People who live in flats with tall or outward-facing panes can't wipe them safely by hand. They need a window cleaning robot that they place on the glass, start, and leave to wet and wipe the pane by itself. It must cling to upright glass, also when the mains fails, and its owner ties it to the room with a safety rope.

We make components for household appliances on our own lines, and want to build and service this product whole. So its units should be testable before they go together, and whatever we buy should be a common type. We plan 50,000 a year.

It works on wet, dirty glass, in any direction on the pane, and often in the gap between the pane and a fixed grille. Owners change cloths and refill water without tools. One control on the robot must stop the wiping without letting the robot fall.

It takes the round, washable cloths already in the shops: 145 mm across, with an elastic hem. Its supply is a separate 24 V adapter with a locking 5.5 x 2.1 mm barrel plug.

| Target or limit | Value |
|---|---|
| Footprint on the glass, without lead | at most 330 x 160 mm |
| Height from the glass | at most 80 mm |
| Mass with full tank, without adapter | at most 1.25 kg |
| Water carried | 50 ml |
| Friction of damp cloth on glass | 0.3 at the slipperiest, 0.45 usual |
| Supply | 24 V, 72 W |
| Hold on the glass without mains | 0.33 h (20 minutes) |
| Torque that a blocked cloth must withstand | 2.4 N m |
| Hand pressing on the top | 100 N |
| Pull of the safety rope in a fall | 550 N |

---

### What the glass asks for

At the mass limit the robot weighs 1.25 x 9.81 = 12.3 N. On upright glass only friction carries that. At a friction of 0.3 it takes 12.3 / 0.3 = 41 N of suction when everything stands still. That is the power-cut case, and it sets the fan and the battery. Working is harder, because a cloth that turns carries almost no weight.

### Two pads that are also the feet

A tracked body with one 145 mm cloth between its tracks would have 160 - 145 = 15 mm of width left, or 7.5 mm for each track. Tracks behind the cloth would have room, but would run on the glass that it has just wetted. A single turning pad has nothing to turn against, so the body would spin instead.

Two pads side by side solve both problems. One stands while its drive swings the body round it, the other scrubs, and then they change roles. On 150 mm centres they leave 5 mm between the cloths and make a footprint of 295 x 145 mm. The fan goes in the middle, the tank at one end and the main board over the other drive.

### One fan for both pads

Air passes through the cloths, the spoked wheels and two floor ports into one plenum, then through the fan and out of slots under the cover's edge. A 70 mm impeller at 19,000 rpm has a rim speed of 70 m/s, which gives about 1.2 x 70² / 2 = 2,900 Pa shut off. I count on 2,700 Pa with leakage.

Each cleaning ring presses the cloth on the glass with a flat land from 58.7 to 67.5 mm radius. Counting to the middle of that land, a pad gets π x 0.063² x 2,700 = 34 N. A 50 mm impeller at the same speed would give half the pressure, about 35 N in all. That is less than the 41 N needed.

### Turning a pad in little height

Scrubbing takes 34 x 0.063 x 0.45 = 0.96 N m. Lifting the body round the standing pad takes 12.3 x 0.075 = 0.92 N m. The wheel's lip seal adds about 0.07 N m to either. On the way up, the scrubbing pad turns against the swing, so that its reaction helps to lift; the other way round, the two torques would add up to 1.9 N m.

A motor standing upright is 43 mm long with its terminals. With a 20 mm gearbox, 19.5 mm up to the inside of the floor and a 2.3 mm cover, that makes 85 mm, over the limit. So a size 385 brushed motor lies flat, and a worm turns the motion upright. A 27-tooth worm wheel and two spur stages, 11:41 and 11:44, give 402.5:1.

With 8 mN m from the motor and about 47 per cent efficiency, a pad gets 0.008 x 402.5 x 0.47 = 1.5 N m at 19 rpm. At the current limit, 13 mN m gives 2.4 N m after the seal's share.

At 2.4 N m the output gear's teeth carry 2.4 / 0.0176 = 136 N. Over 6 mm of face in module 0.8, with a form factor of 0.3, that is about 95 MPa, so the spur gears are sintered steel. The worm wheel sees only about 17 N and can be acetal, which runs quietly on a brass worm. A ball bearing at the worm's outer end keeps that thrust out of the motor.

The output shaft runs in two flanged bronze bushes. The lower bush's flange takes a pull on the pad; a shim ring takes the suction's 34 N.

With a lead angle of 7.7 degrees the worm doesn't quite lock. The motor's brushes and its shorted bridge do the rest, which saves a brake.

### Wetting the glass in any position

A pump's intake in a flat tank runs dry in some positions, and gravity feed fails when the tank is lowest. Instead, one 2.5 mm polyester wick runs through the tank and two hoses to two piezo mesh discs, which spray down and outward under the waist. A membrane lets air in. The tank is clear and lies behind a tinted window, so its level shows.

### Cloths and water without tools

Each cloth is stretched over a polypropylene ring that six snap fingers hold on the wheel. The ring's 48 pointed teeth find the wheel's six spokes however it is turned. I estimate 25 N to push it on and 70 N to pull it off, still to be tested. The filler lies behind one ring, where the tank is, so a refill means taking that ring off.

### Rope, hand and button

The rope ties to a lug on the lead's socket, which takes the adapter's locking 5.5 x 2.1 mm plug, and a steel wire in the lead takes the fall to a 16 x 10 mm block behind the upper shell's wall. Around the slot that block bears on about 118 mm², so 550 N gives 5 MPa. Two side ribs and a tie spread the pull into the shell, which is glass-filled polyamide for this load.

A guard round the fan motor stands 0.4 mm under the cover and props it when a hand presses there.

A short press on the one button stops pads and spray, and only a long press stops the fan. A hand could crush the switch shut, which would read as a long press and drop the robot, so four feet under the button stop on its board. The switch moves only 0.25 mm, too little to set the feet by, so a piece of silicone cord between button and switch yields. Squeezed by 0.8 mm when the feet stand, it presses with about 9 N, where the switch needs 5 N; this is to be tested. A button held too long would still let the robot fall, so before release the controller must ask for a second press before it stops the fan.

### Power and wires

Fan 1.67 A, two pads at their limit 1.18 A and the spray's 0.17 A make 3.02 A, just over the adapter's 3 A even before the controller takes its own small share. So the spray pauses while both pads are at their limit, and the pack charges only while the fan stands.

Without mains, a 14.8 V, 850 mAh pack drives the fan alone at 16,500 rpm. Pressure falls with the square of the speed, to 2,040 Pa, or 51 N for both pads.

No wire runs to a turning pad. Wires that pass the fan lie in two forks on its roof. Damp exhaust passes through the shell, so the fan's roof is shut toward both boards. Whether they stay dry enough on wet glass is to be tested; if not, they need a coat of lacquer.

### How the pieces are made

At 50,000 a year, a mould for nearly every plastic piece is justified:

- **Chassis, cover, tank and air ducts:** ABS, with draft and even walls.
- **Upper shell:** glass-filled polyamide for the rope's pull, gated at the lead's end to keep weld lines away from the anchor.
- **Gear cases, wheels and impeller:** glass-filled polyamide for stiffness. The cases' bush and pin seats are reamed in a jig, because the gear centres depend on them.
- **Spur gears:** pressed and sintered to shape.
- **Worms and shafts:** turned.
- **Seals:** moulded rubber or silicone, and die-cut foam.

Motors, bearings, bushes, pins, discs, battery and lead are bought. Most are common types, but the lead with its steel wire and anchor has to be made to order, and perhaps the fan motor with its flatted M3 shaft end. For the buyer: are these allowed?

### Assembly and service

Drives, fan, tank and boards are built as units and tested. They go into the chassis from above: atomisers, plenum lid, fan, drives, window, tank, hoses with wick, battery, main board. The top follows, with eight screws from below, then seals, wheels and rings. With both rings off, those eight screws lie open for service.

### Check against the brief

| Target | Verdict |
|---|---|
| Footprint | Met: 295 x 145 mm, where 330 x 160 mm is allowed |
| Height | Met: 69 mm of at most 80 mm |
| Mass | To be weighed. On paper it is 1,073 g plus 50 g of water. A sum of the pieces may reach 1,130 g dry, still inside the limit. That leaves 1,250 - 1,180 = 70 g for the flaps |
| Water, 50 ml | Met on paper: the tank has room for about 51 ml. A collar round the filler would trap some 4 ml of air when the tank is filled flat on its back, and leave 51 - 4 = 47 ml, so the cap seals in the tank's bare wall. Seal and fill are to be tested, with only 1 ml to spare |
| Friction 0.45, working | Missed where the body hangs straight down or stands straight up. The standing pad holds 34 x 0.45 = 15.3 N, enough for the weight alone, but there it must also take the 0.96 N m of scrubbing, which by itself uses up its grip. It works only if a standing cloth grips better than a turning one, which is to be tested. So each port needs a flap, open without current, that weakens the scrubbing pad's suction, at a cost in wiping. How far has to be worked out, and whether enough air leaks in under the cloth for that is to be tested |
| Friction 0.3, working | Missed: 10.2 N against 12.3 N. The weight alone needs 0.36, so the controller watches an accelerometer for a slip, as the gyro feels only turning, then stops the pads and is to open both flaps. Whether it notices a slow slip is to be tested. Standing, the two pads hold 2 x 10.2 = 20.4 N. A fan for 41 N a pad takes 40 x (41 / 34)^1.5 = 53 W, so 76 W in all. For the buyer: may the robot just hold there? |
| 24 V, 72 W | Met in normal wiping, with 0.4 A a pad: 40 + 19 + 4 = 63 W. With both pads at their limit it would be 72 W before the controller's share, which takes it over. So the spray pauses then, which frees 4 W and leaves 72 - 68 = 4 W for the controller and a working flap; to be tested |
| 20 minutes without mains | The grip is met: 51 x 0.3 = 15.3 N against the weight's 12.3 N. The time is to be tested: worn by a fifth, the 850 mAh pack gives 12.6 Wh x 0.8 / 26 W = 23 minutes for the fan alone, and the controller takes some of that. A 650 mAh pack would give 9.6 Wh / 26 W = 22 minutes when new, and fall short once it had lost a tenth of its charge. The pack is 24 mm high and ends 3.7 mm under the main board's pins, so it can swell by a tenth. The controller starts the fan only when the pack is charged |
| 2.4 N m, blocked | Met in the gear teeth by calculation: 95 MPa, where plain sintered steel yields near 200 MPa, and 17 / (5 x 0.8 x 0.3) = 14 MPa in the worm wheel, where acetal yields near 65 MPa; the plastic wheel's seat on its shaft and the snap-on ring are to be tested |
| 100 N on top | To be tested |
| 550 N rope pull | To be tested; I estimate up to 35 MPa in the upper shell. Its glass-filled polyamide breaks near 100 MPa when damp, which gives a factor of 100 / 35 = 2.9. ABS yields near 40 MPa and would leave only 1.1, where I want two |
| 50,000 a year | Suits these processes; not costed |

Other weak spots, both still open:

- The wick must lift water some 130 mm when the tank is lowest, which needs a test.
- Drive and spray plugs are the same type and can be swapped. Before release, each drive and the spray must get a kind of plug of their own.

The model that follows doesn't have the port flaps yet. They must be in it before release.

design.py (build123d, millimetres) builds the pieces and their assembly, and ends with product, the parts list, where each made piece names the folder of its shop programs. Its other words: bodies: what moves as one, the first standing still; joins: how the copies of a body hold; joints: a tree, each at 0 in the pose drawn; stops: copies that meet at the end of a range; couples: gears, screws, belts and cables; followers: pushed along until they touch; cables: drawn only; order: each copy with the way it comes from, and how far; show: about six seconds of the product at work; in_place: wound, tied or threaded where it sits; yearly: how many are made in a year; spec: the ratings, loads, sizes and flows of such a product; drives: what moves each axis; tools: tool points with their payload. Part 1 of 3:

FILE: design.py
"""Two-pad window cleaning robot: a suction fan between two worm-driven microfibre pads, with an ultrasonic spray."""

import math
import random
from collections import namedtuple

from build123d import *
from build123d.topology import SkipClean

# The glass is z = 0, the window end is -y. Heights named _Z are measured from the glass.

# ---- Skin
PAD_Y, PAD_D = 75, 145
LOBE_Y, LOBE_R, WAIST = 74, 69, 62  # the outline at the seam
BOTTOM_Z, SEAM_Z, SHOULDER_Z, DECK_Z, CROWN_Z = 17, 33.5, 46.5, 64.8, 69.2
LOWER_LEAN, UPPER_LEAN, CHAMFER_LEAN = 7, 4.5, 38
WALL, DRAFT, BOTTOM_EDGE_R = 2.5, 1, 2.5
TOP_WAIST, TOP_ARCS = 45.7, [(-290, -12.8), (42, 39), (230, 45), (20, 85)]  # radius, and the angle that it runs to
TOP_RIM, TOP_EDGE_R = 1.7, 1
COVER_WAIST, COVER_WAIST_ARC, COVER_INSET, COVER_EDGE_R = 47.5, (-374, -10.2), 1.8, 0.5
CROWN_R_ACROSS, CROWN_R_ALONG = 700, 6000
SCOOP_X, SCOOP_Z, SCOOP_R = 38, 59.5, 350  # finger recess under the cover's waist
RECESS_Y, RECESS = -20, (23.7, 66.5, 11, 16, 10)  # half width, half length, clipped corner, its radius
RECESS_BEVEL, INSET_Z, INSET_T, INSET_PLAY, TRAY_Z = 2.7, 66.2, 1, 0.25, 64.2
GROOVE, GROOVE_W, GROOVE_END_W, GROOVE_DEPTH = [(42, 75.5), (42, 85), (27.3, 105.3), (19, 105.3)], 2.8, 1, 0.8
SOUND_SLOTS, SOUND_SLOT = [(0, 87.5), (0, 91)], (13, 1.2)
BUTTON_Y, BUTTON = -57, (10.9, 17.4, 5.6, 6.8, 7)
SURROUND_W, SURROUND_TOP_Z, SURROUND_FLANGE_Z, BUTTON_TOP_Z = 1.3, 68.3, 63, 68.4
BUTTON_RING_R, BUTTON_BAR_L, BUTTON_GROOVE_R, BUTTON_GROOVE_DEPTH = 4.6, 5.6, 1.4, 0.5
WINDOW_W, WINDOW_Z, WINDOW_FLANGE, WINDOW_BEVEL = 72.4, 24.5, 2.2, 0.6
LEAD_D, LEAD_Z, LEAD_WALL_Y, RELIEF_D, RELIEF_NECK_D, RELIEF_L = 4.6, 60.7, 122, 8, 6.4, 12
ANCHOR, ANCHOR_NECK_L = (16, 3, 10), 2.25  # the lead's inner block, which takes the rope's pull
ANCHOR_NOTCH, ANCHOR_SEAT_Y, ANCHOR_SEAT_T = (22, 30, 3), LEAD_WALL_Y - 2.2, 2  # the deck's notch, and the wall that the anchor bears on
CRADLE_Z, CRADLE_RIB_T, CRADLE_START_Y, CRADLE_KNEE_Y, CRADLE_TIE_Y = 48, 1.6, 106, 127, 129  # the ribs that brace that wall

# ---- Shell joints and fastening
FLOOR_Z = BOTTOM_Z + WALL
LIP_H, REBATE, SHELL_PLAY = 2, 1.15, 0.2
SCREW_D, SCREW_L, PILOT, CLEAR = 2.9, 9.5, 2.3, 3.2
SMALL_D, SMALL_L, SMALL_PILOT, SMALL_CLEAR = 2.2, 6.5, 1.7, 2.5
BOSS_D, SMALL_BOSS_D = 6.2, 5
WELL_D, WELL_Z, WELL_TOP_Z = 6.2, 40, 42
SHELL_SCREWS = [(s * x, t * y) for x, y in [(52, 27), (58.5, 82)] for s in (-1, 1) for t in (-1, 1)]
COVER_SCREWS = [(s * x, t * y) for x, y in [(37, 78), (16, 110)] for s in (-1, 1) for t in (-1, 1)]
SOCKET_Z, SOCKET_WALL = 60, 1.7
OPENING_Y, OPENING = 3, (63, 190, 12)
VENT_COUNT, VENT_PITCH, VENT_W, VENT_SILL = 13, 6, 4, 0.5
COVER_RIB_Y, COVER_RIB_T, COVER_RIB_Z = 4.5 * VENT_PITCH, 1.4, 60.5

# ---- Pad drive, about its pad's axis with +y toward the fan
FIRST_MODULE, MODULE, SHIFT, BACKLASH, PRESSURE_ANGLE = 0.7, 0.8, 0.35, 0.06, 20
PINION_TEETH, MIDDLE_TEETH, OUTPUT_TEETH = 11, 41, 44
WORM_MODULE, WHEEL_TEETH, WORM_PITCH_D, WORM_ROOT_W = 0.8, 27, 6, 0.6  # the module is taken square to the thread
WORM_START, WORM_L, WORM_BORE, WORM_BORE_L, WORM_NECK_D, WORM_NECK_L, WORM_JOURNAL_D = 3, 18, 2.28, 10, 4, 4, 3.005
BEARING, BEARING_INNER_D, BEARING_SHIELD = (3, 7, 3), 4.3, (5.7, 0.3)  # ball bearing 683: bore, outside, width
BEARING_PLAY, BEARING_LIP, BEARING_WALL, BEARING_RELIEF_D = 0.05, 1.4, 1.8, 5.4
MOTOR_X, MOTOR_Y, MOTOR_Z, MESH_FROM_MOTOR = 40, 0, 34, 16
MOTOR_PAD_W, MOTOR_PAD_H, MOTOR_PILOT_D, MOTOR_HOLE, DRIVER_NOTCH_W, TONGUE_PLAY = 22, 0.3, 10.1, 2.7, 5.2, 0.2
CASE_Z, CASE_TOP_Z, CASE_WALL, CASE_DRAFT, GEAR_ROOM, CASE_SIDE_X, CASE_FRONT_Y = 20.5, 42, 2, 0.6, 1, 53, -30.5
PILLARS = [(-16.3, 16.3), (16.3, 16.3), (-13.2, -18.9), (54.5, -23)]  # the first three are screwed to the chassis
PILLAR_WEB_Z = 30.5
OUTPUT_Z, OUTPUT_W, OUTPUT_HUB_D, OUTPUT_H = 30.5, 6, 11.5, 9.3
MIDDLE_Z, MIDDLE_PINION_W, MIDDLE_W = 30, 7, 4
WORM_WHEEL_W, WORM_WHEEL_FLOOR, FIRST_PINION_L = 5, 1, 9
PIN_D, PIN_L, PIN_Z, IDLER_BORE, IDLER_FLOAT = 3, 20, 24, 3.1, 0.35  # the oil-soaked sintered idlers are their own bushes, at 0.1 MPa m/s at most
SHAFT_Z, SHAFT_TOP_Z, SHAFT_D, SHAFT_END_D, SHAFT_PLAY, SHAFT_FLATS, SHAFT_CHAMFER = 10, 46, 8, 6, 0.04, 6.4, 0.4
SEAT_PLAY, PRESS = 0.1, 0.03  # play of the output gear on its flats; grip of a shaft or plug in polyamide
COLLAR_D, COLLAR_Z, SHAFT_THREAD, SHAFT_THREAD_L, SHAFT_DRILL_D, SHAFT_DRILL_L = 11, 26.65, 4, 10, 3.3, 12.5
LOWER_BUSH, UPPER_BUSH, BUSH_FLANGE_T = (8, 12, 8, 16), (6, 10, 6, 14), 2  # bore, outside, length, flange
CASE_SPIGOT_Z, CASE_SPIGOT_D = 18.5, 16  # the lower bush's boss, which pilots the case in the chassis
LOWER_SEAT_D, UPPER_SEAT_D, PIN_SEAT_D, PIN_EYE_D, DRILL_POINT, CORED_UNDER = 11.95, 9.95, 2.97, 3.03, 0.8, 0.6  # reamed in one jig
SHIM_D, SHIM_T = 14, 0.5
GASKET_T, DRIVE_GASKET = 1.5, (17, 28)

# ---- Drive motor, size 385
DRIVE_D = 27.7  # can diameter
DRIVE_FLATS = []  # thickness over the can's flats; none if it is round
DRIVE_BODY = 37.8  # length of the can and its end cap
DRIVE_CAP = 5.5  # length of the end cap
DRIVE_TABS = 5  # length of the terminals behind it
DRIVE_SHAFT = 2.3  # shaft diameter, round
DRIVE_SHAFT_L = 12  # shaft's end from the front
DRIVE_BOSS = 10  # boss round the shaft, diameter
DRIVE_BOSS_H = 2  # boss height
DRIVE_SCREWS = [-8, 8]  # threads in the front from the middle, along x; none if it is clamped
DRIVE_THREAD = 2.5  # their thread
DRIVE_VENTS = []  # cooling windows in the can, height; none if closed

# ---- Wheel, ring and cloth
WHEEL_R, WHEEL_Z, WHEEL_TOP_Z, WHEEL_LAND_R, WHEEL_WALL = 48, 6.5, 13.5, 36, 2
HUB_D, HUB_TOP_Z, HUB_FLOOR, SPOKES, SPOKE_W = 13, 17.9, 1.7, 6, 2.4
SEAL_D, SEAL_FOOT, SEAL_LIP_R, SEAL_LIP_T, SEAL_SET = 78, (2.5, 1.6), 45.5, 0.8, 0.5  # set: how far the wheel bends the lip back
RING_R, RING_Z, RING_WALL_R, RING_WALL_Z, RING_RIBS, RING_LAND_R, RING_T = 67.5, 3.5, 53, 11.4, 12, 58.7, 2
RING_TEETH, TOOTH_FLANK_Z, TOOTH_TIP_Z, SPOKE_FLANK_Z, POINT_W = 8 * SPOKES, 9.2, 11.2, 7.8, 0.4
FINGER_W, FINGER_T, FINGER_ROOT_T, RING_BARB, BARB_RETURN = 8, 1.4, 1.8, 0.5, 60
SPIKES, SPIKE_R, SPIKE_Z = 24, 62.7, 9.8
HEM_R, TUFT_H, TUFT_R, TUFT_SECTORS, TUFTS_IN_SECTOR = 55, 1.3, 1.2, 18, 8

# ---- Suction
PLENUM, PLENUM_WALL, PLENUM_TOP_Z = (35, 104, 6), 2, 25.5
PLENUM_GASKET = (37, 106, 7), (30, 99, 3.5)
PORT_Y, PORT = 44.5, (24, 10, 4)
LID_Z, LID_T, INLET_D = 26.5, 2, 21.5
FAN_R, FAN_TOP_Z, FAN_WALL, FAN_EAR_R, FAN_EAR_ANGLE, FAN_FOOT_T, OUTLET = 40, 43.5, 2, 44.5, 30, 1.6, (21, 35.5)
GUARD_R, GUARD_GAP, GUARD_PLAY = 18, 7, 0.4
FORK_X, FORK_GAP, FORK_PRONG = 30, 1.3, (1.5, 4, 7)  # two forks on the roof hold the wires that pass the fan
PLENUM_SCREWS = [(-21.8, -45), (21.8, 45)]
IMPELLER_D, EYE_D, IMPELLER_Z, IMPELLER_T, VANE_H, VANES, VANE_T, VANE_SWEEP, VANE_SEAT = 70, 25.5, 29.5, 1.6, 5.5, 9, 1.3, 55, 0.5
FAN_JOURNAL_D, FAN_SHAFT_D, FAN_SHAFT_FLAT, FAN_SHAFT_L, FAN_HUB_D, FAN_HUB_Z, FAN_HUB_H = 4, 3, 0.4, 18, 7, 2.1, 1
BALANCE_LAND = (3, 0.7)
FAN_WASHER, FAN_NUT = (3.2, 7, 0.5), (5.5, 2.4, 4)  # ISO 7089 M3; ISO 10511 M3: across flats, hexagon and whole height
FAN_MOTOR_D, FAN_MOTOR_H, FAN_MOTOR_PCD, FAN_BASE_D, FAN_BOSS_D = 28, 18, 21, 31, 8
STANDOFF_D, STANDOFF_H = 6, 0.8
TAP_Y, TAP_D, TAP_BORE, TUBE_D, TUBE_BORE = 48, 3, 1, 4.4, 2.4  # pressure tapping

# ---- Spray
TANK_R, TANK_INNER_R, TANK_Y, TANK_SEAM_Z, TANK_TOP_Z, TANK_TOP_R, TANK_WALL, TANK_CORNER_R = 64, 40.8, -106, 46, 58, 54.5, 2, 3.5
TANK_TONGUE, TANK_SCREWS, TANK_SCREW_Z = 1.5, [(-33, -117.5), (33, -117.5)], 18
FILLER_Y, FILLER_D, CAP_D, CAP_T = -128.5, 8, 11, 1.6
CAP_TAB_L, CAP_TAB_W, CAP_TAB_LIFT, CAP_TURN = 12, 5.5, 1.5, 10
FILLER_SLOT, FILLER_GASKET_W, FILLER_GASKET_SEAT = (18, 13), 2, 1  # between the slot's centres, and its width
BREATHER_Y, BREATHER_HOLE, BREATHER_D, BREATHER_T = -122.5, 1.5, 8, 0.3
NOZZLE_X, NOZZLE_Z, NOZZLE_TILT, NOZZLE_SQUEEZE = 44, 17.4, 25, 0.4
SEAT_D, SEAT_H, SEAT_BORE, DISC_D, DISC_T = 19.4, 3.2, 9, 16, 0.8
HOLDER_D, HOLDER_BORE, HOLDER_Z, HOLDER_T = 15.6, 11, 24, 2.1
HOLDER_EARS = [(-3, -14.5), (-3, 14.5)]  # on the line of the tilted seat's thrust
HOSE_D, HOSE_BORE, HOSE_Z, HOSE_BEND_R, SPIGOT_D, SPIGOT_BORE, SPIGOT_L, TANK_SPIGOT_X = 7, 5, 52, 15, 5.6, 3.6, 7, 37
WICK_D, WICK_GRIP, WICK_GUIDE_Z, WICK_GUIDE_T = 2.5, 0.25, 19.5, 1
WICK_BEND_R, WICK_IN_TANK = 5, [(TANK_SPIGOT_X, -114.5, HOSE_Z), (38, -119, 38), (23, -128.5, 28.5), (9, -133, 28.5), (0, -133, 28.5)]  # along its outer wall

# ---- Electrics
BOARD_Z, BOARD_T, BOARD_Y, BOARD = 50, 1.6, 80, (78, 73, 4)
BOARD_FRONT_POSTS, BOARD_REAR_POSTS, POST_D, POST_CORE_D = [(-9.5, 48), (9.5, 48)], [(-32, 112), (32, 112)], 5.8, 3.2
KEY_BOARD_Z, KEY_BOARD, KEY_SCREW_Y, KEY_WIRE_Y, KEY_LAMP_Y = 55, (28, 54, 3), 23.5, 15, 9
SWITCH_W, SWITCH_H, SWITCH_TRAVEL, BUTTON_PLAY = 6, 5, 0.25, 0.6
BUTTON_ROOF, BUTTON_FEET, STEM_D, STEM_SOCKET_H = 1.8, (18.6, 12), 4, 1.6
SWITCH_PADS, SENSOR_PADS = (4.5, 7.4), (8.5, 2.54)
BATTERY_AT, BATTERY, BATTERY_PAD, BATTERY_PAD_T = (37.5, 79), (30, 56, 24), (28, 54, 2), 1
Series = namedtuple("Series", "name amps pitch ends high mouth depth pin hole plug_out")  # JST, side entry
XH, PH = Series("XH", 3, 2.5, 4.9, 6.1, 9.2, 7, 0.6, 1, 2.5), Series("PH", 2, 2, 3.9, 4.8, 6.25, 6, 0.5, 0.8, 2)
PLUGS = {"Two-pin": (XH, 2), "Three-pin": (XH, 3), "Four-pin": (XH, 4), "Small two-pin": (PH, 2), "Small four-pin": (PH, 4)}
# The kind of plug, the middle of the pin row, and the turn from facing -y. Supply, battery, fan and keys each fit one socket only
SOCKETS = {"fan": ("Four-pin", (18.6, 52.5), 0), "keys": ("Small four-pin", (-18.6, 49.5), 0),
           "right spray": ("Small two-pin", (29.6, 49.5), 0), "left spray": ("Small two-pin", (-29.6, 49.5), 0),
           "drive A": ("Small two-pin", (33, 64), 90), "drive B": ("Small two-pin", (-33, 64), -90),
           "battery": ("Three-pin", (30, 92), 90), "supply": ("Two-pin", (0, 92), 180)}

# ---- Lead and rope
INLINE_AT, INLINE_WAY = (-47, 172, 57.5), (-48, 20, -12)
INLINE_D, INLINE_BOOT_L, INLINE_NOSE_L, INLINE_BODY_L, INLINE_THREAD_L, LUG_DROP = 14.5, 11, 6, 29, 7, 10.5
ROPE_D, HANK_AT, HANK_TURNS, HANK_R, HANK_H = 3, (-89, 196, 1.5), 5, 14, 33


def tan(degrees):
    return math.tan(math.radians(degrees))


def polar(radius, degrees):
    return radius * math.cos(math.radians(degrees)), radius * math.sin(math.radians(degrees))


# ---- Worked out
WAIST_R = (LOBE_Y**2 + WAIST**2 - LOBE_R**2) / (2 * (LOBE_R - WAIST))
BELT_ARCS = [(-WAIST_R, -math.degrees(math.atan(LOBE_Y / (WAIST + WAIST_R)))), *[(LOBE_R, to) for _, to in TOP_ARCS[1:]]]
DRIVES = [Location((0, -PAD_Y, 0)), Location((0, PAD_Y, 0), (0, 0, 180))]
SIDES = [Location(), Location((0, 0, 0), (0, 0, 180))]
SEAT_PLACE = Location((NOZZLE_X, 0, NOZZLE_Z), (0, -NOZZLE_TILT, 0))
POCKET_X = NOZZLE_X + SEAT_H * math.sin(math.radians(NOZZLE_TILT)) / 2
DISC_PLACE = SEAT_PLACE * Pos(0, 0, -SEAT_H / 2)
FILLER_PLACE = Location((0, FILLER_Y, FLOOR_Z), (0, 0, CAP_TURN))
FAN_EARS = [polar(FAN_EAR_R, half + s * FAN_EAR_ANGLE) for half in (0, 180) for s in (-1, 1)]
FAN_MOTOR_Z = FAN_TOP_Z + STANDOFF_H
FAN_MOTOR_HOLES = [polar(FAN_MOTOR_PCD / 2, 90 + 120 * k) for k in range(3)]
SHROUD_TOP_Z = IMPELLER_Z + IMPELLER_T
KEY_SCREWS = [(0, BUTTON_Y + s * KEY_SCREW_Y) for s in (-1, 1)]
KEY_TOP_Z = KEY_BOARD_Z + BOARD_T
HELIX = math.degrees(math.asin(WORM_MODULE / WORM_PITCH_D))
WHEEL_MODULE = WORM_MODULE / math.cos(math.radians(HELIX))
WORM_LEAD = math.pi * WHEEL_MODULE
WORM_D = WORM_PITCH_D + 2 * WORM_MODULE
WORM_DEPTH = 2.25 * WORM_MODULE
WHEEL_PITCH_R = WHEEL_MODULE * WHEEL_TEETH / 2
WORM_WHEEL_Z = MOTOR_Z - WORM_WHEEL_W / 2
WORM_WHEEL_AT = Vector(MOTOR_X - WORM_PITCH_D / 2 - WHEEL_PITCH_R, MOTOR_Y - MESH_FROM_MOTOR)
FIRST_PINION_Z = WORM_WHEEL_Z + WORM_WHEEL_FLOOR
LAST_CENTRES, FIRST_CENTRES = MODULE * (PINION_TEETH + OUTPUT_TEETH) / 2, FIRST_MODULE * (PINION_TEETH + MIDDLE_TEETH) / 2
OUTPUT_TIP_R, MIDDLE_TIP_R = MODULE * (OUTPUT_TEETH / 2 + 1 - SHIFT), FIRST_MODULE * (MIDDLE_TEETH / 2 + 1 - SHIFT)
RATIO = WHEEL_TEETH * MIDDLE_TEETH * OUTPUT_TEETH / PINION_TEETH**2  # 402.5
WHEEL_FLATS_Z = HUB_TOP_Z + SHIM_T  # the flats end above the hub, which seats on the shaft's end only
LOWER_FLANGE_Z = CASE_SPIGOT_Z + LOWER_BUSH[2] - BUSH_FLANGE_T
BEARING_FROM_MOTOR = WORM_START + WORM_L + WORM_NECK_L
BEARING_SPAN = (MOTOR_Y - BEARING_FROM_MOTOR + BEARING_PLAY, MOTOR_Y - BEARING_FROM_MOTOR - BEARING[2] - BEARING_PLAY)
BEARING_BLOCK_Z = MOTOR_Z + BEARING[1] / 2 + 0.5
CASE_BACK_Y = MOTOR_Y - MOTOR_PAD_H
MOTOR_WALL_T = MOTOR_PAD_H + CASE_WALL + (CASE_TOP_Z - MOTOR_Z) * tan(CASE_DRAFT)


def bearing(way):
    return math.degrees(math.atan2(way.Y, way.X))


def meshed(turn, teeth, other_teeth, direction):
    """The turn of a gear that lies in that direction from its mate, so that a gap faces the mate's tooth."""
    return direction + 180 + 180 / other_teeth - (turn - direction) * teeth / other_teeth


MIDDLE_BEARING = bearing(WORM_WHEEL_AT) - math.degrees(math.acos(
    (LAST_CENTRES**2 + WORM_WHEEL_AT.length**2 - FIRST_CENTRES**2) / (2 * LAST_CENTRES * WORM_WHEEL_AT.length)))
MIDDLE_AT = Vector(polar(LAST_CENTRES, MIDDLE_BEARING))
MIDDLE_TURN = meshed(0, OUTPUT_TEETH, PINION_TEETH, MIDDLE_BEARING)
WORM_WHEEL_TURN = meshed(MIDDLE_TURN, MIDDLE_TEETH, PINION_TEETH, bearing(WORM_WHEEL_AT - MIDDLE_AT))
WORM_TURN = 180 - 360 * (MESH_FROM_MOTOR - WORM_START - math.radians(WORM_WHEEL_TURN) * WHEEL_PITCH_R) / WORM_LEAD
PIN_EYE_Z = PIN_Z + PIN_L + 0.3
MOTOR_HOLES = [(x, 0) for x in DRIVE_SCREWS]
MOTOR_PLACE = Location((MOTOR_X, MOTOR_Y, MOTOR_Z), (90, 0, 0))
INLINE_PLACE = Plane(INLINE_AT, x_dir=Vector(INLINE_WAY).cross(Vector(0, 0, 1)), z_dir=INLINE_WAY).location


# ---------------------------------------------------------------- Features and outlines
class Post(BasePartObject):
    """A round boss, hole or core pin from z0 to z1. It is d across at z1, and wider toward z0 by the draft."""

    def __init__(self, d, z0, z1, draft=0.0, mode=Mode.ADD):
        high, plane = abs(z1 - z0), Plane((0, 0, z0), x_dir=(1, 0, 0), z_dir=(0, 0, z1 - z0))
        solid = Solid.make_cone(d / 2 + high * tan(draft), d / 2, high, plane) if draft else Solid.make_cylinder(d / 2, high, plane)
        super().__init__(solid, mode=mode)


def level(z):
    return Plane.XY.offset(z)


def on_both(places, points):
    """Where points of a drive or a nozzle lie on the chassis."""
    return [tuple((place * Pos(point)).position)[:2] for place in places for point in points]


def waisted(waist, arcs, inset, z):
    """A waisted outline of tangent arcs, symmetric both ways."""
    at, last, quarter = Vector(waist - inset, 0), 0, []
    for radius, to in arcs:
        centre = at - Vector(polar(radius - inset, last))
        quarter.append((at, centre + Vector(polar(radius - inset, (last + to) / 2)), at := centre + Vector(polar(radius - inset, to))))
        last = to
    end_r = at.X / math.cos(math.radians(last))
    tip = Vector(0, at.Y + end_r * (1 - math.sin(math.radians(last))))
    flip = lambda p, s, t: Vector(s * p.X, t * p.Y, z)
    half = [(flip(quarter[0][2], 1, -1), quarter[0][0], quarter[0][2]), *quarter[1:], (at, tip, flip(at, -1, 1)),
            *[[flip(p, -1, 1) for p in arc[::-1]] for arc in quarter[:0:-1]]]
    return Face(Wire([Edge.make_three_point_arc(*[flip(p, s, s) for p in arc]) for s in (1, -1) for arc in half]))


def belt(inset, z):
    return waisted(WAIST, BELT_ARCS, inset, z).clean()


def top(inset, z):
    return waisted(TOP_WAIST, TOP_ARCS, inset, z)


def cover_plan(inset, z):
    """The cover lies in a rebate at the shell's top edge, and overhangs the finger recesses."""
    return waisted(COVER_WAIST, [COVER_WAIST_ARC, *TOP_ARCS[1:]], COVER_INSET + inset, z)


def ruled(*plans):
    """A loft through waisted outlines that joins them arc by arc."""
    walls = [Face.make_surface_from_curves(a, b) for lower, upper in zip(plans, plans[1:]) for a, b in zip(lower.edges(), upper.edges())]
    return Solid(Shell([plans[0], *walls, plans[-1]]))


def octagon(sizes, inset):
    """The corners of a long rectangle with clipped corners."""
    w, l, clip_x, clip_y, _ = sizes
    slant = math.degrees(math.atan(clip_x / clip_y))
    end, side = w - clip_x - inset * tan((90 - slant) / 2), l - clip_y - inset * tan(slant / 2)
    right = [(end, inset - l), (w - inset, -side), (w - inset, side), (end, l - inset)]
    return right + [(-x, -y) for x, y in right]


def lozenge(sizes, y, inset, z):
    with BuildSketch(Plane((0, y, z))) as plan:
        Polygon(*octagon(sizes, inset), align=None)
        fillet(plan.vertices(), sizes[4] - inset)
    return plan.sketch


def crown(drop):
    """All that lies under the cover's crowned top, lowered by drop."""
    reach, peak = PAD_D / 2, CROWN_Z - drop
    with BuildPart() as under:
        with BuildSketch(Plane.XZ):
            with BuildLine():
                edge = peak - reach**2 / (2 * CROWN_R_ACROSS)
                Bezier((-reach, edge), (0, 2 * peak - edge), (reach, edge))
                Polyline((reach, edge), (reach, BOTTOM_Z), (-reach, BOTTOM_Z), (-reach, edge))
            make_face()
        axis = Axis((0, 0, CROWN_Z - CROWN_R_ALONG), (1, 0, 0))
        revolve(axis=axis, revolution_arc=3)
    return under.part.rotate(axis, -1.5)


def teeth(module, count, shift, z, grip=0.0):
    """Involute teeth with round roots, thinned by the backlash; one stands on +x. grip takes so much off all round, for a socket that they are pressed into."""
    pitch = module * count / 2
    base, root, tip = pitch * math.cos(math.radians(PRESSURE_ANGLE)), pitch - module * (1.25 - shift) - grip, pitch + module * (1 + shift) - grip
    involute = lambda r: math.sqrt((r / base) ** 2 - 1) - math.acos(base / r)
    thick = module * (math.pi / 2 + 2 * shift * tan(PRESSURE_ANGLE)) - BACKLASH - 2 * grip
    half = lambda r: math.degrees(thick / (2 * pitch) + involute(pitch) - involute(r))
    foot, step = max(base, root + module / 4), 360 / count
    flank = [foot + (tip - foot) * share for share in (0, 0.12, 0.33, 0.65, 1)]
    with BuildSketch(level(z)) as gear:
        with BuildLine():
            for a in [k * step for k in range(count)]:
                for s in (-1, 1):
                    ThreePointArc(*[polar(r, a + s * half(r)) for r in flank[:3]])
                    ThreePointArc(*[polar(r, a + s * half(r)) for r in flank[2:]])
                ThreePointArc(polar(tip, a - half(tip)), polar(tip, a), polar(tip, a + half(tip)))
                ThreePointArc(polar(foot, a + half(foot)), polar(root, a + step / 2), polar(foot, a + step - half(foot)))
        make_face()
    return gear.sketch


def drafted_blade(corners, thick, foot_z, angle):
    """A radial section, made thick at foot_z and thinner above it by the angle."""
    with BuildPart() as blade:
        with BuildSketch(Plane.XZ):
            Polygon(*corners, align=None)
        extrude(amount=thick / 2, both=True)
        draft(blade.faces().filter_by(Axis.Y), level(foot_z), angle)
    return blade.part


def flatted(play, z):
    """The output shaft's section where it has two flats."""
    with BuildSketch(level(z)) as section:
        Circle((SHAFT_D + play) / 2)
        Rectangle(2 * SHAFT_D, SHAFT_FLATS + play, mode=Mode.INTERSECT)
    return section.sketch


# ---------------------------------------------------------------- Shells
def blister(d, drop):
    """A round pocket under the waist, whose floor slopes with the atomiser's seat."""
    with BuildPart() as pocket:
        with Locations((POCKET_X, 0)):
            Post(d, FLOOR_Z + 1, 5, DRAFT)
        split(bisect_by=Plane(SEAT_PLACE).offset(-SEAT_H - drop))
    return pocket.part


def chassis_form(depth):
    """The outside of the chassis, or the surface that lies depth under it."""
    sections = [belt(depth + (SEAM_Z - BOTTOM_Z - depth) * tan(LOWER_LEAN), BOTTOM_Z + depth), belt(depth, SEAM_Z)]
    with BuildPart() as form:
        loft(sections + ([belt(depth - 0.05, SEAM_Z + LIP_H + 1)] if depth else []), ruled=True)
        fillet(form.edges().group_by(Axis.Z)[0], max(BOTTOM_EDGE_R - depth, 0.8))
        skin = 2 * (1 - depth / WALL)
        with Locations(*SIDES):
            add(blister(SEAT_D + 0.6 + 2 * skin, skin))
    return form.part


def window_notch(play):
    with BuildPart() as notch:
        with BuildSketch(Plane.XZ.offset(LOBE_Y + LOBE_R + 3)):
            high = SEAM_Z + LIP_H + 1
            half = lambda z: WINDOW_W / 2 + play - (SEAM_Z - z) * tan(3)
            Polygon((-half(WINDOW_Z), WINDOW_Z - play), (half(WINDOW_Z), WINDOW_Z - play), (half(high), high), (-half(high), high), align=None)
        extrude(amount=-LOBE_R / 3)
    return notch.part


def filler_slot(wider):
    """The opening round the filler cap, with room for a fingertip beyond its tab."""
    with BuildSketch() as slot:
        with Locations((FILLER_SLOT[0] / 2, 0)):
            SlotCenterToCenter(FILLER_SLOT[0], FILLER_SLOT[1] + 2 * wider)
    return slot.sketch


def make_chassis():
    with BuildPart() as chassis:
        add(chassis_form(0))
        loft([belt(REBATE + SHELL_PLAY, SEAM_Z), belt(REBATE + SHELL_PLAY + 0.1, SEAM_Z + LIP_H)], ruled=True)
        add(chassis_form(WALL), mode=Mode.SUBTRACT)
        add(window_notch(SHELL_PLAY), mode=Mode.SUBTRACT)
        # Wells for the shell screws and posts for the main board, cored from below
        with Locations(*SHELL_SCREWS):
            Post(WELL_D + 2.8, FLOOR_Z, WELL_TOP_Z, DRAFT / 2)
            Post(WELL_D, BOTTOM_Z, WELL_Z, DRAFT / 2, Mode.SUBTRACT)
            Post(CLEAR, WELL_Z, WELL_TOP_Z, mode=Mode.SUBTRACT)
        with Locations(*BOARD_REAR_POSTS):
            Post(POST_D, FLOOR_Z, BOARD_Z, DRAFT * 0.7)
            Post(POST_CORE_D, BOTTOM_Z, BOARD_Z - 8, DRAFT * 0.7, Mode.SUBTRACT)
            Post(SMALL_PILOT, BOARD_Z, BOARD_Z - 6, mode=Mode.SUBTRACT)
        # Plenum with a port over each wheel
        with BuildSketch(level(FLOOR_Z)):
            RectangleRounded(*PLENUM)
        extrude(amount=PLENUM_TOP_Z - FLOOR_Z, taper=DRAFT)
        with BuildSketch(level(PLENUM_TOP_Z)):
            RectangleRounded(*PLENUM)
            offset(amount=0.1 - PLENUM_WALL)
        extrude(amount=FLOOR_Z - PLENUM_TOP_Z, taper=DRAFT, mode=Mode.SUBTRACT)
        with BuildSketch(level(BOTTOM_Z)):
            with Locations((0, -PORT_Y), (0, PORT_Y)):
                RectangleRounded(*PORT)
        extrude(amount=WALL, mode=Mode.SUBTRACT)
        # Finger slot at the filler, in a seat for its gasket
        extrude(FILLER_PLACE * filler_slot(0), -WALL, mode=Mode.SUBTRACT)
        extrude(FILLER_PLACE * filler_slot(FILLER_GASKET_W + 0.2), -FILLER_GASKET_SEAT, mode=Mode.SUBTRACT)
        # Bosses for the fan, the plenum lid and the nozzle holders
        for spots, d, pilot, top_z, deep in ((FAN_EARS, BOSS_D, PILOT, LID_Z, 7), (PLENUM_SCREWS, SMALL_BOSS_D, SMALL_PILOT, LID_Z, 6),
                                             (on_both([s * Pos(NOZZLE_X, 0) for s in SIDES], HOLDER_EARS), SMALL_BOSS_D, SMALL_PILOT, HOLDER_Z, 5.4)):
            with Locations(*spots):
                Post(d, FLOOR_Z, top_z, DRAFT)
                Post(pilot, top_z, top_z - deep, mode=Mode.SUBTRACT)
        with Locations(*on_both(SIDES, [(POCKET_X + 1, 0)])):
            Post(SEAT_BORE, 5, FLOOR_Z, mode=Mode.SUBTRACT)  # spray opening
        with BuildSketch(level(FLOOR_Z - 0.2)):
            with Locations(*on_both(SIDES, [(POCKET_X + SEAT_D / 2, 0)])):
                Rectangle(2.8, 3.8)  # key in the seat's notch
        extrude(amount=-1.7)
        # At each pad: a collar that centres the lip seal, the pilot for the gear case and three screw holes
        with Locations(*DRIVES):
            Post(SEAL_D - 0.1, BOTTOM_Z, BOTTOM_Z - SEAL_FOOT[1], DRAFT)
            Post(SEAL_D - 2.8, BOTTOM_Z - SEAL_FOOT[1], BOTTOM_Z, DRAFT, Mode.SUBTRACT)
            Post(CASE_SPIGOT_D + 0.3, BOTTOM_Z, FLOOR_Z, mode=Mode.SUBTRACT)
        with Locations(*on_both(DRIVES, PILLARS[:3])):
            Post(CLEAR, BOTTOM_Z, FLOOR_Z, mode=Mode.SUBTRACT)
        with Locations(*TANK_SCREWS):
            Post(SMALL_CLEAR, BOTTOM_Z, FLOOR_Z, mode=Mode.SUBTRACT)
            Post(SMALL_BOSS_D, BOTTOM_Z, TANK_SCREW_Z, mode=Mode.SUBTRACT)
        # Four corners that hold the battery
        with BuildSketch(Plane((*BATTERY_AT, FLOOR_Z))):
            RectangleRounded(BATTERY[0] + 3.8, BATTERY[1] + 3.8, 2.9)
            RectangleRounded(BATTERY[0] + 0.6, BATTERY[1] + 0.6, 1.3, mode=Mode.SUBTRACT)
            Rectangle(BATTERY[0] - 12, 2 * BATTERY[1], mode=Mode.SUBTRACT)
            Rectangle(2 * BATTERY[0], BATTERY[1] - 10, mode=Mode.SUBTRACT)
        extrude(amount=10, taper=DRAFT)
    return chassis.part


def scoop(depth):
    """The finger recess on one side, deepened by depth."""
    axis = Axis((0, 0, SCOOP_Z + SCOOP_R), (1, 0, 0))
    with BuildPart() as recess:
        with BuildSketch(Plane.XZ):
            x, z = SCOOP_X - depth, SCOOP_Z - depth
            Polygon((x, z), (LOBE_R, z), (LOBE_R, z + 12), (x - 12 * tan(3), z + 12), align=None)
        revolve(axis=axis, revolution_arc=28)
    return recess.part.rotate(axis, -14)


def lead_pocket(depth):
    """The notch in the far chamfer in which the strain relief lies."""
    with BuildPart() as pocket:
        r, long = RELIEF_D / 2 + 0.1 + depth, 20
        with BuildSketch(Plane((0, LEAD_WALL_Y - depth + long / 2 - 0.25, CROWN_Z))):
            Rectangle(2 * r + 0.4, long)
        extrude(amount=LEAD_Z - r - CROWN_Z, taper=DRAFT)
        fillet(pocket.faces().sort_by(Axis.Z)[0].edges().filter_by(Axis.Y), r - 0.5)
    return pocket.part


def shell_form(depth):
    """The outside of the upper shell, or the surface that lies depth under it."""
    lean, slope = tan(UPPER_LEAN), tan(CHAMFER_LEAN)
    foot, knee = SEAM_Z - bool(depth), SHOULDER_Z - depth * tan((CHAMFER_LEAN - UPPER_LEAN) / 2)
    thin, head = depth * SOCKET_WALL / WALL, DECK_Z - depth if depth else CROWN_Z
    with BuildPart() as form:
        add(ruled(*[waisted(WAIST, BELT_ARCS, depth + (z - SEAM_Z) * lean, z) for z in (foot, knee)],
                  top(depth * math.hypot(1, slope) + (head - DECK_Z) * slope - TOP_RIM, head)))
        if not depth:
            add(crown(0.05), mode=Mode.INTERSECT)
            fillet(form.faces().sort_by(Axis.Z)[-1].edges(), TOP_EDGE_R)
            loft([cover_plan(-SHELL_PLAY, DECK_Z), cover_plan(-SHELL_PLAY - 0.12, CROWN_Z)], ruled=True, mode=Mode.SUBTRACT)
        with Locations(*SIDES):
            add(scoop(depth), mode=Mode.SUBTRACT)
        add(lead_pocket(depth * 0.8), mode=Mode.SUBTRACT)
        with Locations(*COVER_SCREWS):
            Post(SMALL_BOSS_D + 0.3 + 2 * thin, DECK_Z + 1, SOCKET_Z - thin, DRAFT, Mode.SUBTRACT)
    return form.part


def shell_notches():
    """Exhaust slots under the cover's overhang, and the slot for the strain relief's neck."""
    with BuildPart() as notches:
        for y in [VENT_PITCH * (k - (VENT_COUNT - 1) / 2) for k in range(VENT_COUNT)]:
            with BuildSketch(level(DECK_Z + 1)):
                with Locations(*[(s * (SCOOP_X + OPENING[0] / 2) / 2, y) for s in (-1, 1)]):
                    Rectangle(SCOOP_X - OPENING[0] / 2 + 2, VENT_W)
            extrude(amount=SCOOP_Z + y * y / (2 * SCOOP_R) + VENT_SILL - DECK_Z - 1, taper=2 * DRAFT)
        with BuildSketch(Plane.XZ.offset(-LEAD_WALL_Y - 1)):
            r = RELIEF_NECK_D / 2
            with BuildLine():
                ThreePointArc((-r, LEAD_Z), (0, LEAD_Z - r), (r, LEAD_Z))
                Polyline((r, LEAD_Z), (r + 0.2, DECK_Z + 1), (-r - 0.2, DECK_Z + 1), (-r, LEAD_Z))
            make_face()
        extrude(amount=4)
    return notches.solids()


def anchor_cradle():
    """The anchor's seat, two side ribs and a tie under the lead's pocket. They spread the rope's pull into deck and chamfer."""
    root_z, span = DECK_Z - WALL, ANCHOR_NOTCH[0] + 2 * CRADLE_RIB_T
    with BuildPart() as cradle:
        with BuildSketch(level(root_z)):
            with Locations((0, CRADLE_START_Y)):
                Rectangle(span, LOBE_Y + LOBE_R - CRADLE_START_Y, align=(Align.CENTER, Align.MIN))
            with Locations((0, ANCHOR_SEAT_Y)):
                RectangleRounded(*ANCHOR_NOTCH, align=(Align.CENTER, Align.MAX), mode=Mode.SUBTRACT)
            with Locations((0, ANCHOR_SEAT_Y + ANCHOR_SEAT_T)):
                Rectangle(*ANCHOR_NOTCH[:2], align=(Align.CENTER, Align.MIN), mode=Mode.SUBTRACT)
            with Locations((0, CRADLE_TIE_Y)):
                Rectangle(span, CRADLE_RIB_T)
        extrude(amount=CRADLE_Z - root_z)
        draft(cradle.faces().filter_by(Axis.X) + cradle.faces().filter_by(Axis.Y), level(root_z), -CASE_DRAFT)
        with BuildSketch(Plane.YZ):  # the side ribs run out clear of the main board, its wires and the cover screws' driver
            Polygon((CRADLE_START_Y, root_z), (CRADLE_START_Y, CRADLE_Z), (CRADLE_KNEE_Y, CRADLE_Z), align=None)
        extrude(amount=span, both=True, mode=Mode.SUBTRACT)
    return cradle.part


def make_upper_shell():
    with BuildPart() as room:
        add(shell_form(WALL))
        add(anchor_cradle(), mode=Mode.SUBTRACT)
        with Locations(*SHELL_SCREWS):
            Post(BOSS_D, DECK_Z, WELL_TOP_Z, DRAFT, Mode.SUBTRACT)
    with BuildPart() as shell:
        add(shell_form(0))
        add(room.part, mode=Mode.SUBTRACT)
        loft([belt(REBATE, SEAM_Z), belt(REBATE + 0.1, SEAM_Z + LIP_H + 0.3)], ruled=True, mode=Mode.SUBTRACT)
        with BuildSketch(level(DECK_Z - WALL)):  # the deck's opening
            with Locations((0, OPENING_Y)):
                RectangleRounded(*OPENING)
            with Locations((0, ANCHOR_SEAT_Y)):
                RectangleRounded(*ANCHOR_NOTCH, align=(Align.CENTER, Align.MAX))
        extrude(amount=WALL, mode=Mode.SUBTRACT)
        add(shell_notches(), mode=Mode.SUBTRACT)
        with Locations(*SHELL_SCREWS):
            Post(PILOT - 0.1, WELL_TOP_Z, WELL_TOP_Z + SCREW_L + 1.5, CASE_DRAFT, Mode.SUBTRACT)
        with Locations(*COVER_SCREWS):
            Post(SMALL_CLEAR, SOCKET_Z, SOCKET_Z - SOCKET_WALL, mode=Mode.SUBTRACT)
    return shell.part


def cover_groove(s, t):
    """The cranked groove in one corner, on a plane that follows the crown. Its sides slope, and its ends taper and run out."""
    spots = [Vector(s * x, t * y, CROWN_Z - x * x / (2 * CROWN_R_ACROSS) - y * y / (2 * CROWN_R_ALONG)) for x, y in GROOVE]
    face = Plane(spots[0], x_dir=spots[1] - spots[0], z_dir=(spots[1] - spots[0]).cross(spots[3] - spots[0]) * s * t)
    a, b, c, d = (Vector(tuple(face.to_local_coords(spot))[:2]) for spot in spots)
    ways = [(q - p).normalized() for p, q in ((a, b), (b, c), (c, d))]
    first, middle, last = (way.rotate(Axis.Z, 90) for way in ways)
    mitre = lambda m, n: (m + n) / (1 + m.dot(n))
    with BuildPart() as groove:
        for rise, share in ((-1, 0.4), (0.5, 1.3)):
            end_w, w, run = GROOVE_END_W * share / 2, GROOVE_W * share / 2, 2.5 * rise
            ribs = [(a - ways[0] * run, first * end_w), (b, mitre(first, middle) * w), (c, mitre(middle, last) * w), (d + ways[2] * run, last * end_w)]
            with BuildSketch(face.offset(rise * GROOVE_DEPTH)) as plan:
                Polygon(*[at - side for at, side in ribs], *[at + side for at, side in ribs[::-1]], align=None)
                fillet([v for v in plan.vertices() if min((Vector(v) - p).length for p in (b, c)) < GROOVE_W], 2.5)
        loft(ruled=True)
    return groove.part


def cover_rib(y):
    """A cross rib that stands on the deck between two exhaust slots, and screens the boards from the fan."""
    foot, span = SCOOP_X - 1, OPENING[0] / 2 - 1
    right = [(span, COVER_RIB_Z), (span + 0.2, DECK_Z), (foot, DECK_Z), (foot + 0.1, INSET_Z + 0.5), (RECESS[0], INSET_Z + 1), (RECESS[0] - 1, INSET_Z - 0.5)]
    with BuildPart() as rib:
        with BuildSketch(Plane.XZ.offset(-y)):
            Polygon(*right, *[(-x, z) for x, z in right[::-1]], align=None)
        extrude(amount=COVER_RIB_T / 2, both=True)
        draft(rib.faces().filter_by(Axis.Y), level(INSET_Z), -DRAFT)
    return rib.part


def make_grip_cover():
    recess = lambda inset, z: lozenge(RECESS, RECESS_Y, inset, z)
    with BuildPart() as hollow:
        loft([cover_plan(WALL - 0.2, DECK_Z - 1), cover_plan(WALL + 0.5, CROWN_Z)], ruled=True)
        add(crown(WALL - 0.2), mode=Mode.INTERSECT)
    with BuildPart() as cover:
        loft([cover_plan(0, DECK_Z), cover_plan(0.1, CROWN_Z + 1)], ruled=True)
        add(crown(0), mode=Mode.INTERSECT)
        fillet(cover.faces().sort_by(Axis.Z)[-1].edges(), COVER_EDGE_R)
        add(hollow.part, mode=Mode.SUBTRACT)
        loft([recess(1.5, TRAY_Z), recess(-1.5, INSET_Z + INSET_T)], ruled=True)
        loft([recess(RECESS_BEVEL, INSET_Z), recess(RECESS_BEVEL, INSET_Z + INSET_T), recess(-0.8, CROWN_Z + 0.1)], ruled=True, mode=Mode.SUBTRACT)
        extrude(lozenge(BUTTON, BUTTON_Y, -0.15, TRAY_Z), INSET_Z - TRAY_Z, mode=Mode.SUBTRACT)
        add([cover_groove(s, t) for s in (-1, 1) for t in (-1, 1)], mode=Mode.SUBTRACT)
        with BuildSketch(level(DECK_Z)):
            with Locations(*SOUND_SLOTS):
                SlotOverall(*SOUND_SLOT)
        extrude(amount=CROWN_Z - DECK_Z, mode=Mode.SUBTRACT)
        add([cover_rib(s * COVER_RIB_Y) for s in (-1, 1)])
        for spots, root_z, end_z in ((COVER_SCREWS, INSET_Z + 0.2, SOCKET_Z), (KEY_SCREWS, TRAY_Z, KEY_TOP_Z)):
            with Locations(*spots):
                Post(SMALL_BOSS_D, root_z, end_z, DRAFT)
                Post(SMALL_PILOT, end_z, min(end_z + 7.5, DECK_Z + 0.6), mode=Mode.SUBTRACT)
    return cover.part


def make_inset():
    with BuildPart() as inset:
        extrude(lozenge(RECESS, 0, RECESS_BEVEL + INSET_PLAY, 0), INSET_T)
        extrude(lozenge(BUTTON, BUTTON_Y - RECESS_Y, -INSET_PLAY, 0), INSET_T, mode=Mode.SUBTRACT)
    return inset.part


def button_prism(inset, z0, z1):
    """The button's outline from z0 up to z1, narrowing by the draft."""
    return Solid.make_loft([lozenge(BUTTON, 0, inset + (z - z0) * tan(DRAFT), z).wire() for z in (z0, z1)], ruled=True)


def make_button_surround():
    with BuildPart() as surround:
        extrude(lozenge(BUTTON, 0, -2.4, SURROUND_FLANGE_Z), TRAY_Z - SURROUND_FLANGE_Z)
        add(button_prism(0, TRAY_Z, SURROUND_TOP_Z))
        add(button_prism(SURROUND_W - 0.1, SURROUND_FLANGE_Z, SURROUND_TOP_Z), mode=Mode.SUBTRACT)
        chamfer(surround.faces().sort_by(Axis.Z)[-1].outer_wire().edges(), 0.4)
        with GridLocations(2 * BUTTON[0] + 2.2, BUTTON[1], 2, 2):
            Post(2, SURROUND_FLANGE_Z, KEY_TOP_Z, DRAFT)  # legs that stand on the button board
    return surround.part


def make_button():
    flange_z, roof_z = SURROUND_FLANGE_Z - BUTTON_PLAY - 1, BUTTON_TOP_Z - BUTTON_ROOF
    with BuildPart() as button:
        extrude(lozenge(BUTTON, 0, 0.3, flange_z), 1)
        add(button_prism(SURROUND_W + 0.1, flange_z + 1, BUTTON_TOP_Z))
        chamfer(button.faces().sort_by(Axis.Z)[-1].edges(), 0.4)
        add(button_prism(SURROUND_W + 1.4, flange_z, roof_z), mode=Mode.SUBTRACT)
        groove_z = BUTTON_TOP_Z + BUTTON_GROOVE_R - BUTTON_GROOVE_DEPTH
        with Locations((0, 0, groove_z)):
            Torus(BUTTON_RING_R, BUTTON_GROOVE_R, mode=Mode.SUBTRACT)
        with BuildSketch(Plane((0, -BUTTON_BAR_L / 2, groove_z - 0.1))):  # the bar that crosses the ring's near side
            SlotCenterToCenter(BUTTON_BAR_L, 2 * BUTTON_GROOVE_R, rotation=90)
            split(bisect_by=Plane.YZ)
        revolve(axis=Axis((0, 0, groove_z - 0.1), (0, 1, 0)), mode=Mode.SUBTRACT)
        Post(STEM_D + 2.4, roof_z, roof_z - STEM_SOCKET_H, DRAFT)  # socket for the stem
        Post(STEM_D - 0.1, roof_z - STEM_SOCKET_H, roof_z, mode=Mode.SUBTRACT)
        with GridLocations(*BUTTON_FEET, 2, 2):
            Post(2, flange_z + 0.5, KEY_TOP_Z + SWITCH_TRAVEL, DRAFT)  # feet that end the stroke on the button board
    return button.part


def make_button_stem():
    """Soft cord that works the switch and spares it. It is drawn as squeezed at the stroke's end; free, it is 0.8 longer and lifts the button to its surround."""
    with BuildPart() as stem:
        Post(STEM_D, KEY_TOP_Z + SWITCH_H, BUTTON_TOP_Z - BUTTON_ROOF)
    return stem.part


def window_band(outer, inner, z0):
    """A ring round the near lobe from z0 to the seam, between two insets from the chassis' outside; inner None follows the tank."""
    r = lambda inset, z: TANK_R + SHELL_PLAY - (TANK_SEAM_Z - z) * tan(DRAFT) if inset is None else LOBE_R - inset - (SEAM_Z - z) * tan(LOWER_LEAN)
    with BuildPart() as band:
        with BuildSketch(Plane.XZ.offset(LOBE_Y)):
            Polygon((r(inner, z0), z0), (r(outer, z0), z0), (r(outer, SEAM_Z), SEAM_Z), (r(inner, SEAM_Z), SEAM_Z), align=None)
        revolve(axis=Axis((0, -LOBE_Y, 0), (0, 0, -1)), revolution_arc=180)
    return band.part


def make_window():
    with BuildPart() as pane:
        add(window_band(0.2, WALL + 0.3, WINDOW_Z))
        add(window_notch(0), mode=Mode.INTERSECT)
        chamfer(pane.faces().filter_by(GeomType.CONE).sort_by(Axis.Y)[0].edges(), WINDOW_BEVEL)
    with BuildPart() as window:
        add(window_band(WALL + 0.05, None, WINDOW_Z - WINDOW_FLANGE))  # the frame behind the wall
        add(window_notch(WINDOW_FLANGE), mode=Mode.INTERSECT)
        add(window_notch(-1.5), mode=Mode.SUBTRACT)
        add(pane.part)
    return window.part


# ---------------------------------------------------------------- Spray
def tank_plan(outer_r, inset, z):
    """A crescent between the shell and the gear case."""
    with BuildSketch(level(z)) as plan:
        with Locations((0, -LOBE_Y)):
            Circle(outer_r - inset)
        with Locations((0, -PAD_Y)):
            Circle(TANK_INNER_R + inset, mode=Mode.SUBTRACT)
        split(bisect_by=Plane.XZ.offset(inset - TANK_Y))
        fillet(plan.vertices(), TANK_CORNER_R - inset / 2)
    return plan.sketch


def tank_form(depth):
    with BuildPart() as form:
        extrude(tank_plan(TANK_R, depth, TANK_SEAM_Z), FLOOR_Z + depth - TANK_SEAM_Z, taper=DRAFT)
    return form.part


def make_tank():
    with BuildPart() as tank:
        add(tank_form(0))
        add(tank_form(TANK_WALL), mode=Mode.SUBTRACT)
        extrude(tank_plan(TANK_R, TANK_WALL / 2, TANK_SEAM_Z), -TANK_TONGUE, taper=DRAFT, mode=Mode.SUBTRACT)
        with Locations((0, FILLER_Y)):
            Post(FILLER_D, FLOOR_Z, FLOOR_Z + TANK_WALL, DRAFT, Mode.SUBTRACT)  # no collar, which would trap air
        with Locations(*TANK_SCREWS):
            Post(SMALL_BOSS_D, FLOOR_Z + TANK_WALL, TANK_SCREW_Z + SMALL_L + 2.2, DRAFT)
            Post(SMALL_PILOT, FLOOR_Z, TANK_SCREW_Z + SMALL_L + 0.7, mode=Mode.SUBTRACT)
    return tank.part


def tank_lid_form(depth):
    rise = TANK_TOP_Z - depth - TANK_SEAM_Z
    top_r = TANK_R + (TANK_TOP_R - TANK_R) * rise / (TANK_TOP_Z - TANK_SEAM_Z)
    with BuildPart() as form:
        loft([tank_plan(TANK_R, depth, TANK_SEAM_Z), tank_plan(top_r, depth + rise * tan(DRAFT), TANK_TOP_Z - depth)], ruled=True)
    return form.part


def make_tank_lid():
    with BuildPart() as lid:
        add(tank_lid_form(0))
        extrude(tank_plan(TANK_R, TANK_WALL / 2 + 0.05, TANK_SEAM_Z), -TANK_TONGUE, taper=DRAFT)
        add(tank_lid_form(TANK_WALL), mode=Mode.SUBTRACT)
        extrude(tank_plan(TANK_R, TANK_WALL, TANK_SEAM_Z), -TANK_TONGUE, mode=Mode.SUBTRACT)
        with Locations(*[Location((s * TANK_SPIGOT_X, TANK_Y, HOSE_Z), (-90, 0, 0)) for s in (-1, 1)]):
            Post(SPIGOT_D, -1, SPIGOT_L, DRAFT / 2)
            Post(SPIGOT_BORE, SPIGOT_L, -TANK_WALL - 0.6, DRAFT / 2, Mode.SUBTRACT)
        with Locations((0, BREATHER_Y)):
            Post(BREATHER_HOLE, TANK_TOP_Z, TANK_TOP_Z - TANK_WALL, DRAFT, Mode.SUBTRACT)
    return lid.part

def make_breather():
    """A membrane that lets air into the tank as the water is used, and lets no water out."""
    with BuildPart() as patch:
        Post(BREATHER_D, 0, BREATHER_T)
    return patch.part


def tab_line(drop):
    """The side view of the filler cap's tab, drop under its upper face. It is cranked away from the tank, so that a fingertip gets under it."""
    return [(x, -lift - drop) for x, lift in ((0, 0), (CAP_D / 2 + 0.5, 0), (CAP_D / 2 + 3, CAP_TAB_LIFT), (CAP_TAB_L, CAP_TAB_LIFT))]


def make_filler_cap():
    with BuildPart() as cap:
        with BuildSketch(Plane.XZ):
            Polygon(*tab_line(CAP_T), *tab_line(0)[::-1], align=None)
        extrude(amount=CAP_TAB_W / 2, both=True)
        fillet(cap.edges().filter_by(Axis.Z).group_by(Axis.X)[-1], CAP_TAB_W / 2 - 0.5)
        Post(CAP_D, -CAP_T, 0)
        with BuildSketch(Plane.XZ):
            r = FILLER_D / 2 + 0.3
            Polygon((r - 1.8, 0), (r, 0), (r, TANK_WALL), (r + 0.4, TANK_WALL + 0.4), (r - 0.6, TANK_WALL + 2), (r - 1.7, TANK_WALL + 2), align=None)
        revolve(axis=Axis.Z)
    return cap.part


def make_filler_gasket():
    """Between chassis and tank; it keeps spilt water out of the shell."""
    with BuildPart() as gasket:
        extrude(filler_slot(FILLER_GASKET_W), GASKET_T)
        extrude(filler_slot(0), GASKET_T, mode=Mode.SUBTRACT)
    return gasket.part


def make_atomiser_seat():
    with BuildPart() as seat:
        Post(SEAT_D, 0, -SEAT_H)
        Post(SEAT_BORE, 0, -SEAT_H, mode=Mode.SUBTRACT)
        Post(DISC_D, (DISC_T - SEAT_H) / 2, (-DISC_T - SEAT_H) / 2, mode=Mode.SUBTRACT)
        with Locations((DISC_D / 2 + 1.5, 0, -SEAT_H / 2)):
            Box(4, 4, SEAT_H, mode=Mode.SUBTRACT)  # way out for the leads
    return seat.part


def make_atomiser():
    with BuildPart() as disc:
        Post(DISC_D, -DISC_T / 2, DISC_T / 2)
        Post(DISC_D / 2, -DISC_T / 2, DISC_T / 4, mode=Mode.SUBTRACT)  # the mesh plate lies bare inside the piezo ring
        with Locations((DISC_D / 2, 0)):
            Box(3, 3.4, DISC_T / 2)  # solder tab
    return disc.part


def make_nozzle_holder():
    top_z = HOLDER_Z + HOLDER_T
    with BuildPart() as holder:
        Post(HOLDER_D, HOLDER_Z, 10, DRAFT)
        split(bisect_by=Plane(Pos(-NOZZLE_X, 0) * SEAT_PLACE).offset(-NOZZLE_SQUEEZE))
        with BuildSketch(level(HOLDER_Z)):
            Circle(HOLDER_D / 2 + 0.5)
            for x, y in HOLDER_EARS:
                r, s = SMALL_BOSS_D / 2 + 0.3, math.copysign(1, y)
                Polygon(*[(-HOLDER_D / 2, 0), (HOLDER_D / 2, 0), (x + r, y), (x - r, y)][::int(s)], align=None)
                with Locations((x, y)):
                    Circle(r)
        extrude(amount=HOLDER_T)
        Post(HOLDER_BORE, 10, HOLDER_Z, DRAFT, Mode.SUBTRACT)
        with Locations((DISC_PLACE.position.X - NOZZLE_X, 0)):
            Post(SPIGOT_D, top_z, top_z + SPIGOT_L, DRAFT / 2)
            Post(SPIGOT_BORE, HOLDER_Z, top_z + SPIGOT_L, DRAFT / 2, Mode.SUBTRACT)
        # Two ribs in spigot and chamber grip the wick, and stand it on the middle of the disc
        rib = [(WICK_D / 2 - WICK_GRIP, top_z + SPIGOT_L), (WICK_D / 2 - WICK_GRIP / 2, WICK_GUIDE_Z), (HOLDER_BORE / 2 + 0.5, WICK_GUIDE_Z),
               (HOLDER_BORE / 2 + 0.5, top_z), (SPIGOT_D / 2 - 0.5, top_z), (SPIGOT_D / 2 - 0.5, top_z + SPIGOT_L)]
        with Locations((DISC_PLACE.position.X - NOZZLE_X, 0)), PolarLocations(0, 2, start_angle=90):
            add(drafted_blade(rib, WICK_GUIDE_T, WICK_GUIDE_Z, -DRAFT / 2))
        with Locations(*HOLDER_EARS):
            Post(SMALL_CLEAR, HOLDER_Z, top_z, mode=Mode.SUBTRACT)
    return holder.part


def feed_line(start_z, end_y):
    """The way from the right nozzle up, over the drive motor and into the tank."""
    x, swing = DISC_PLACE.position.X, [-2 * HOSE_BEND_R, TANK_Y + 2 * HOSE_BEND_R]
    with BuildLine() as line:
        FilletPolyline((x, 0, start_z), (x, 0, HOSE_Z), (x, swing[0], HOSE_Z), (TANK_SPIGOT_X, swing[1], HOSE_Z), (TANK_SPIGOT_X, end_y, HOSE_Z), radius=HOSE_BEND_R)
    return line.wire()


def make_spray_hose():
    start_z = HOLDER_Z + HOLDER_T + 0.5
    with BuildPart() as hose:
        with BuildSketch(Plane((DISC_PLACE.position.X, 0, start_z))):
            Circle(HOSE_D / 2)
            Circle(HOSE_BORE / 2, mode=Mode.SUBTRACT)
        sweep(path=feed_line(start_z, TANK_Y + 0.5))
    return hose.part


def make_left_spray_hose():
    with BuildPart() as hose:
        mirror(make_spray_hose(), Plane.YZ)
    return hose.part


def make_wick():
    """One cord from disc to disc, through both hoses and the tank. It wets the discs however the robot lies, and whatever air is in the hoses."""
    start = DISC_PLACE.position - Vector(0, 0, 1)
    with BuildPart() as wick:
        with BuildLine() as line:
            add(feed_line(start.Z, TANK_Y))
            FilletPolyline((TANK_SPIGOT_X, TANK_Y, HOSE_Z), *WICK_IN_TANK, radius=WICK_BEND_R)
        with BuildSketch(Plane(start)):
            Circle(WICK_D / 2)
        sweep(path=line.wire())
        with Locations(DISC_PLACE * Pos(0, 0, DISC_T / 2)):
            Box(DISC_D, DISC_D, DISC_D, align=(Align.CENTER, Align.CENTER, Align.MAX), mode=Mode.SUBTRACT)
        mirror(about=Plane.YZ)
    return wick.part


def make_pressure_tube():
    with BuildPart() as tube:
        Post(TUBE_D, LID_Z + LID_T + 1, BOARD_Z - 4)
        Post(TUBE_BORE, LID_Z + LID_T + 1, BOARD_Z - 4, mode=Mode.SUBTRACT)
    return tube.part


# ---------------------------------------------------------------- Suction
def make_plenum_gasket():
    with BuildPart() as gasket:
        with BuildSketch():
            RectangleRounded(*PLENUM_GASKET[0])
            RectangleRounded(*PLENUM_GASKET[1], mode=Mode.SUBTRACT)
        extrude(amount=GASKET_T)
    return gasket.part


def fan_plan(z):
    """The fan housing's round foot with its four ears."""
    with BuildSketch(level(z)) as plan:
        Circle(FAN_R + 0.5)
        for x, y in FAN_EARS:
            SlotCenterPoint((x * 0.9, y * 0.9), (x, y), BOSS_D + 1.5)
        with Locations(*FAN_EARS):
            Circle(CLEAR / 2, mode=Mode.SUBTRACT)
    return plan.sketch
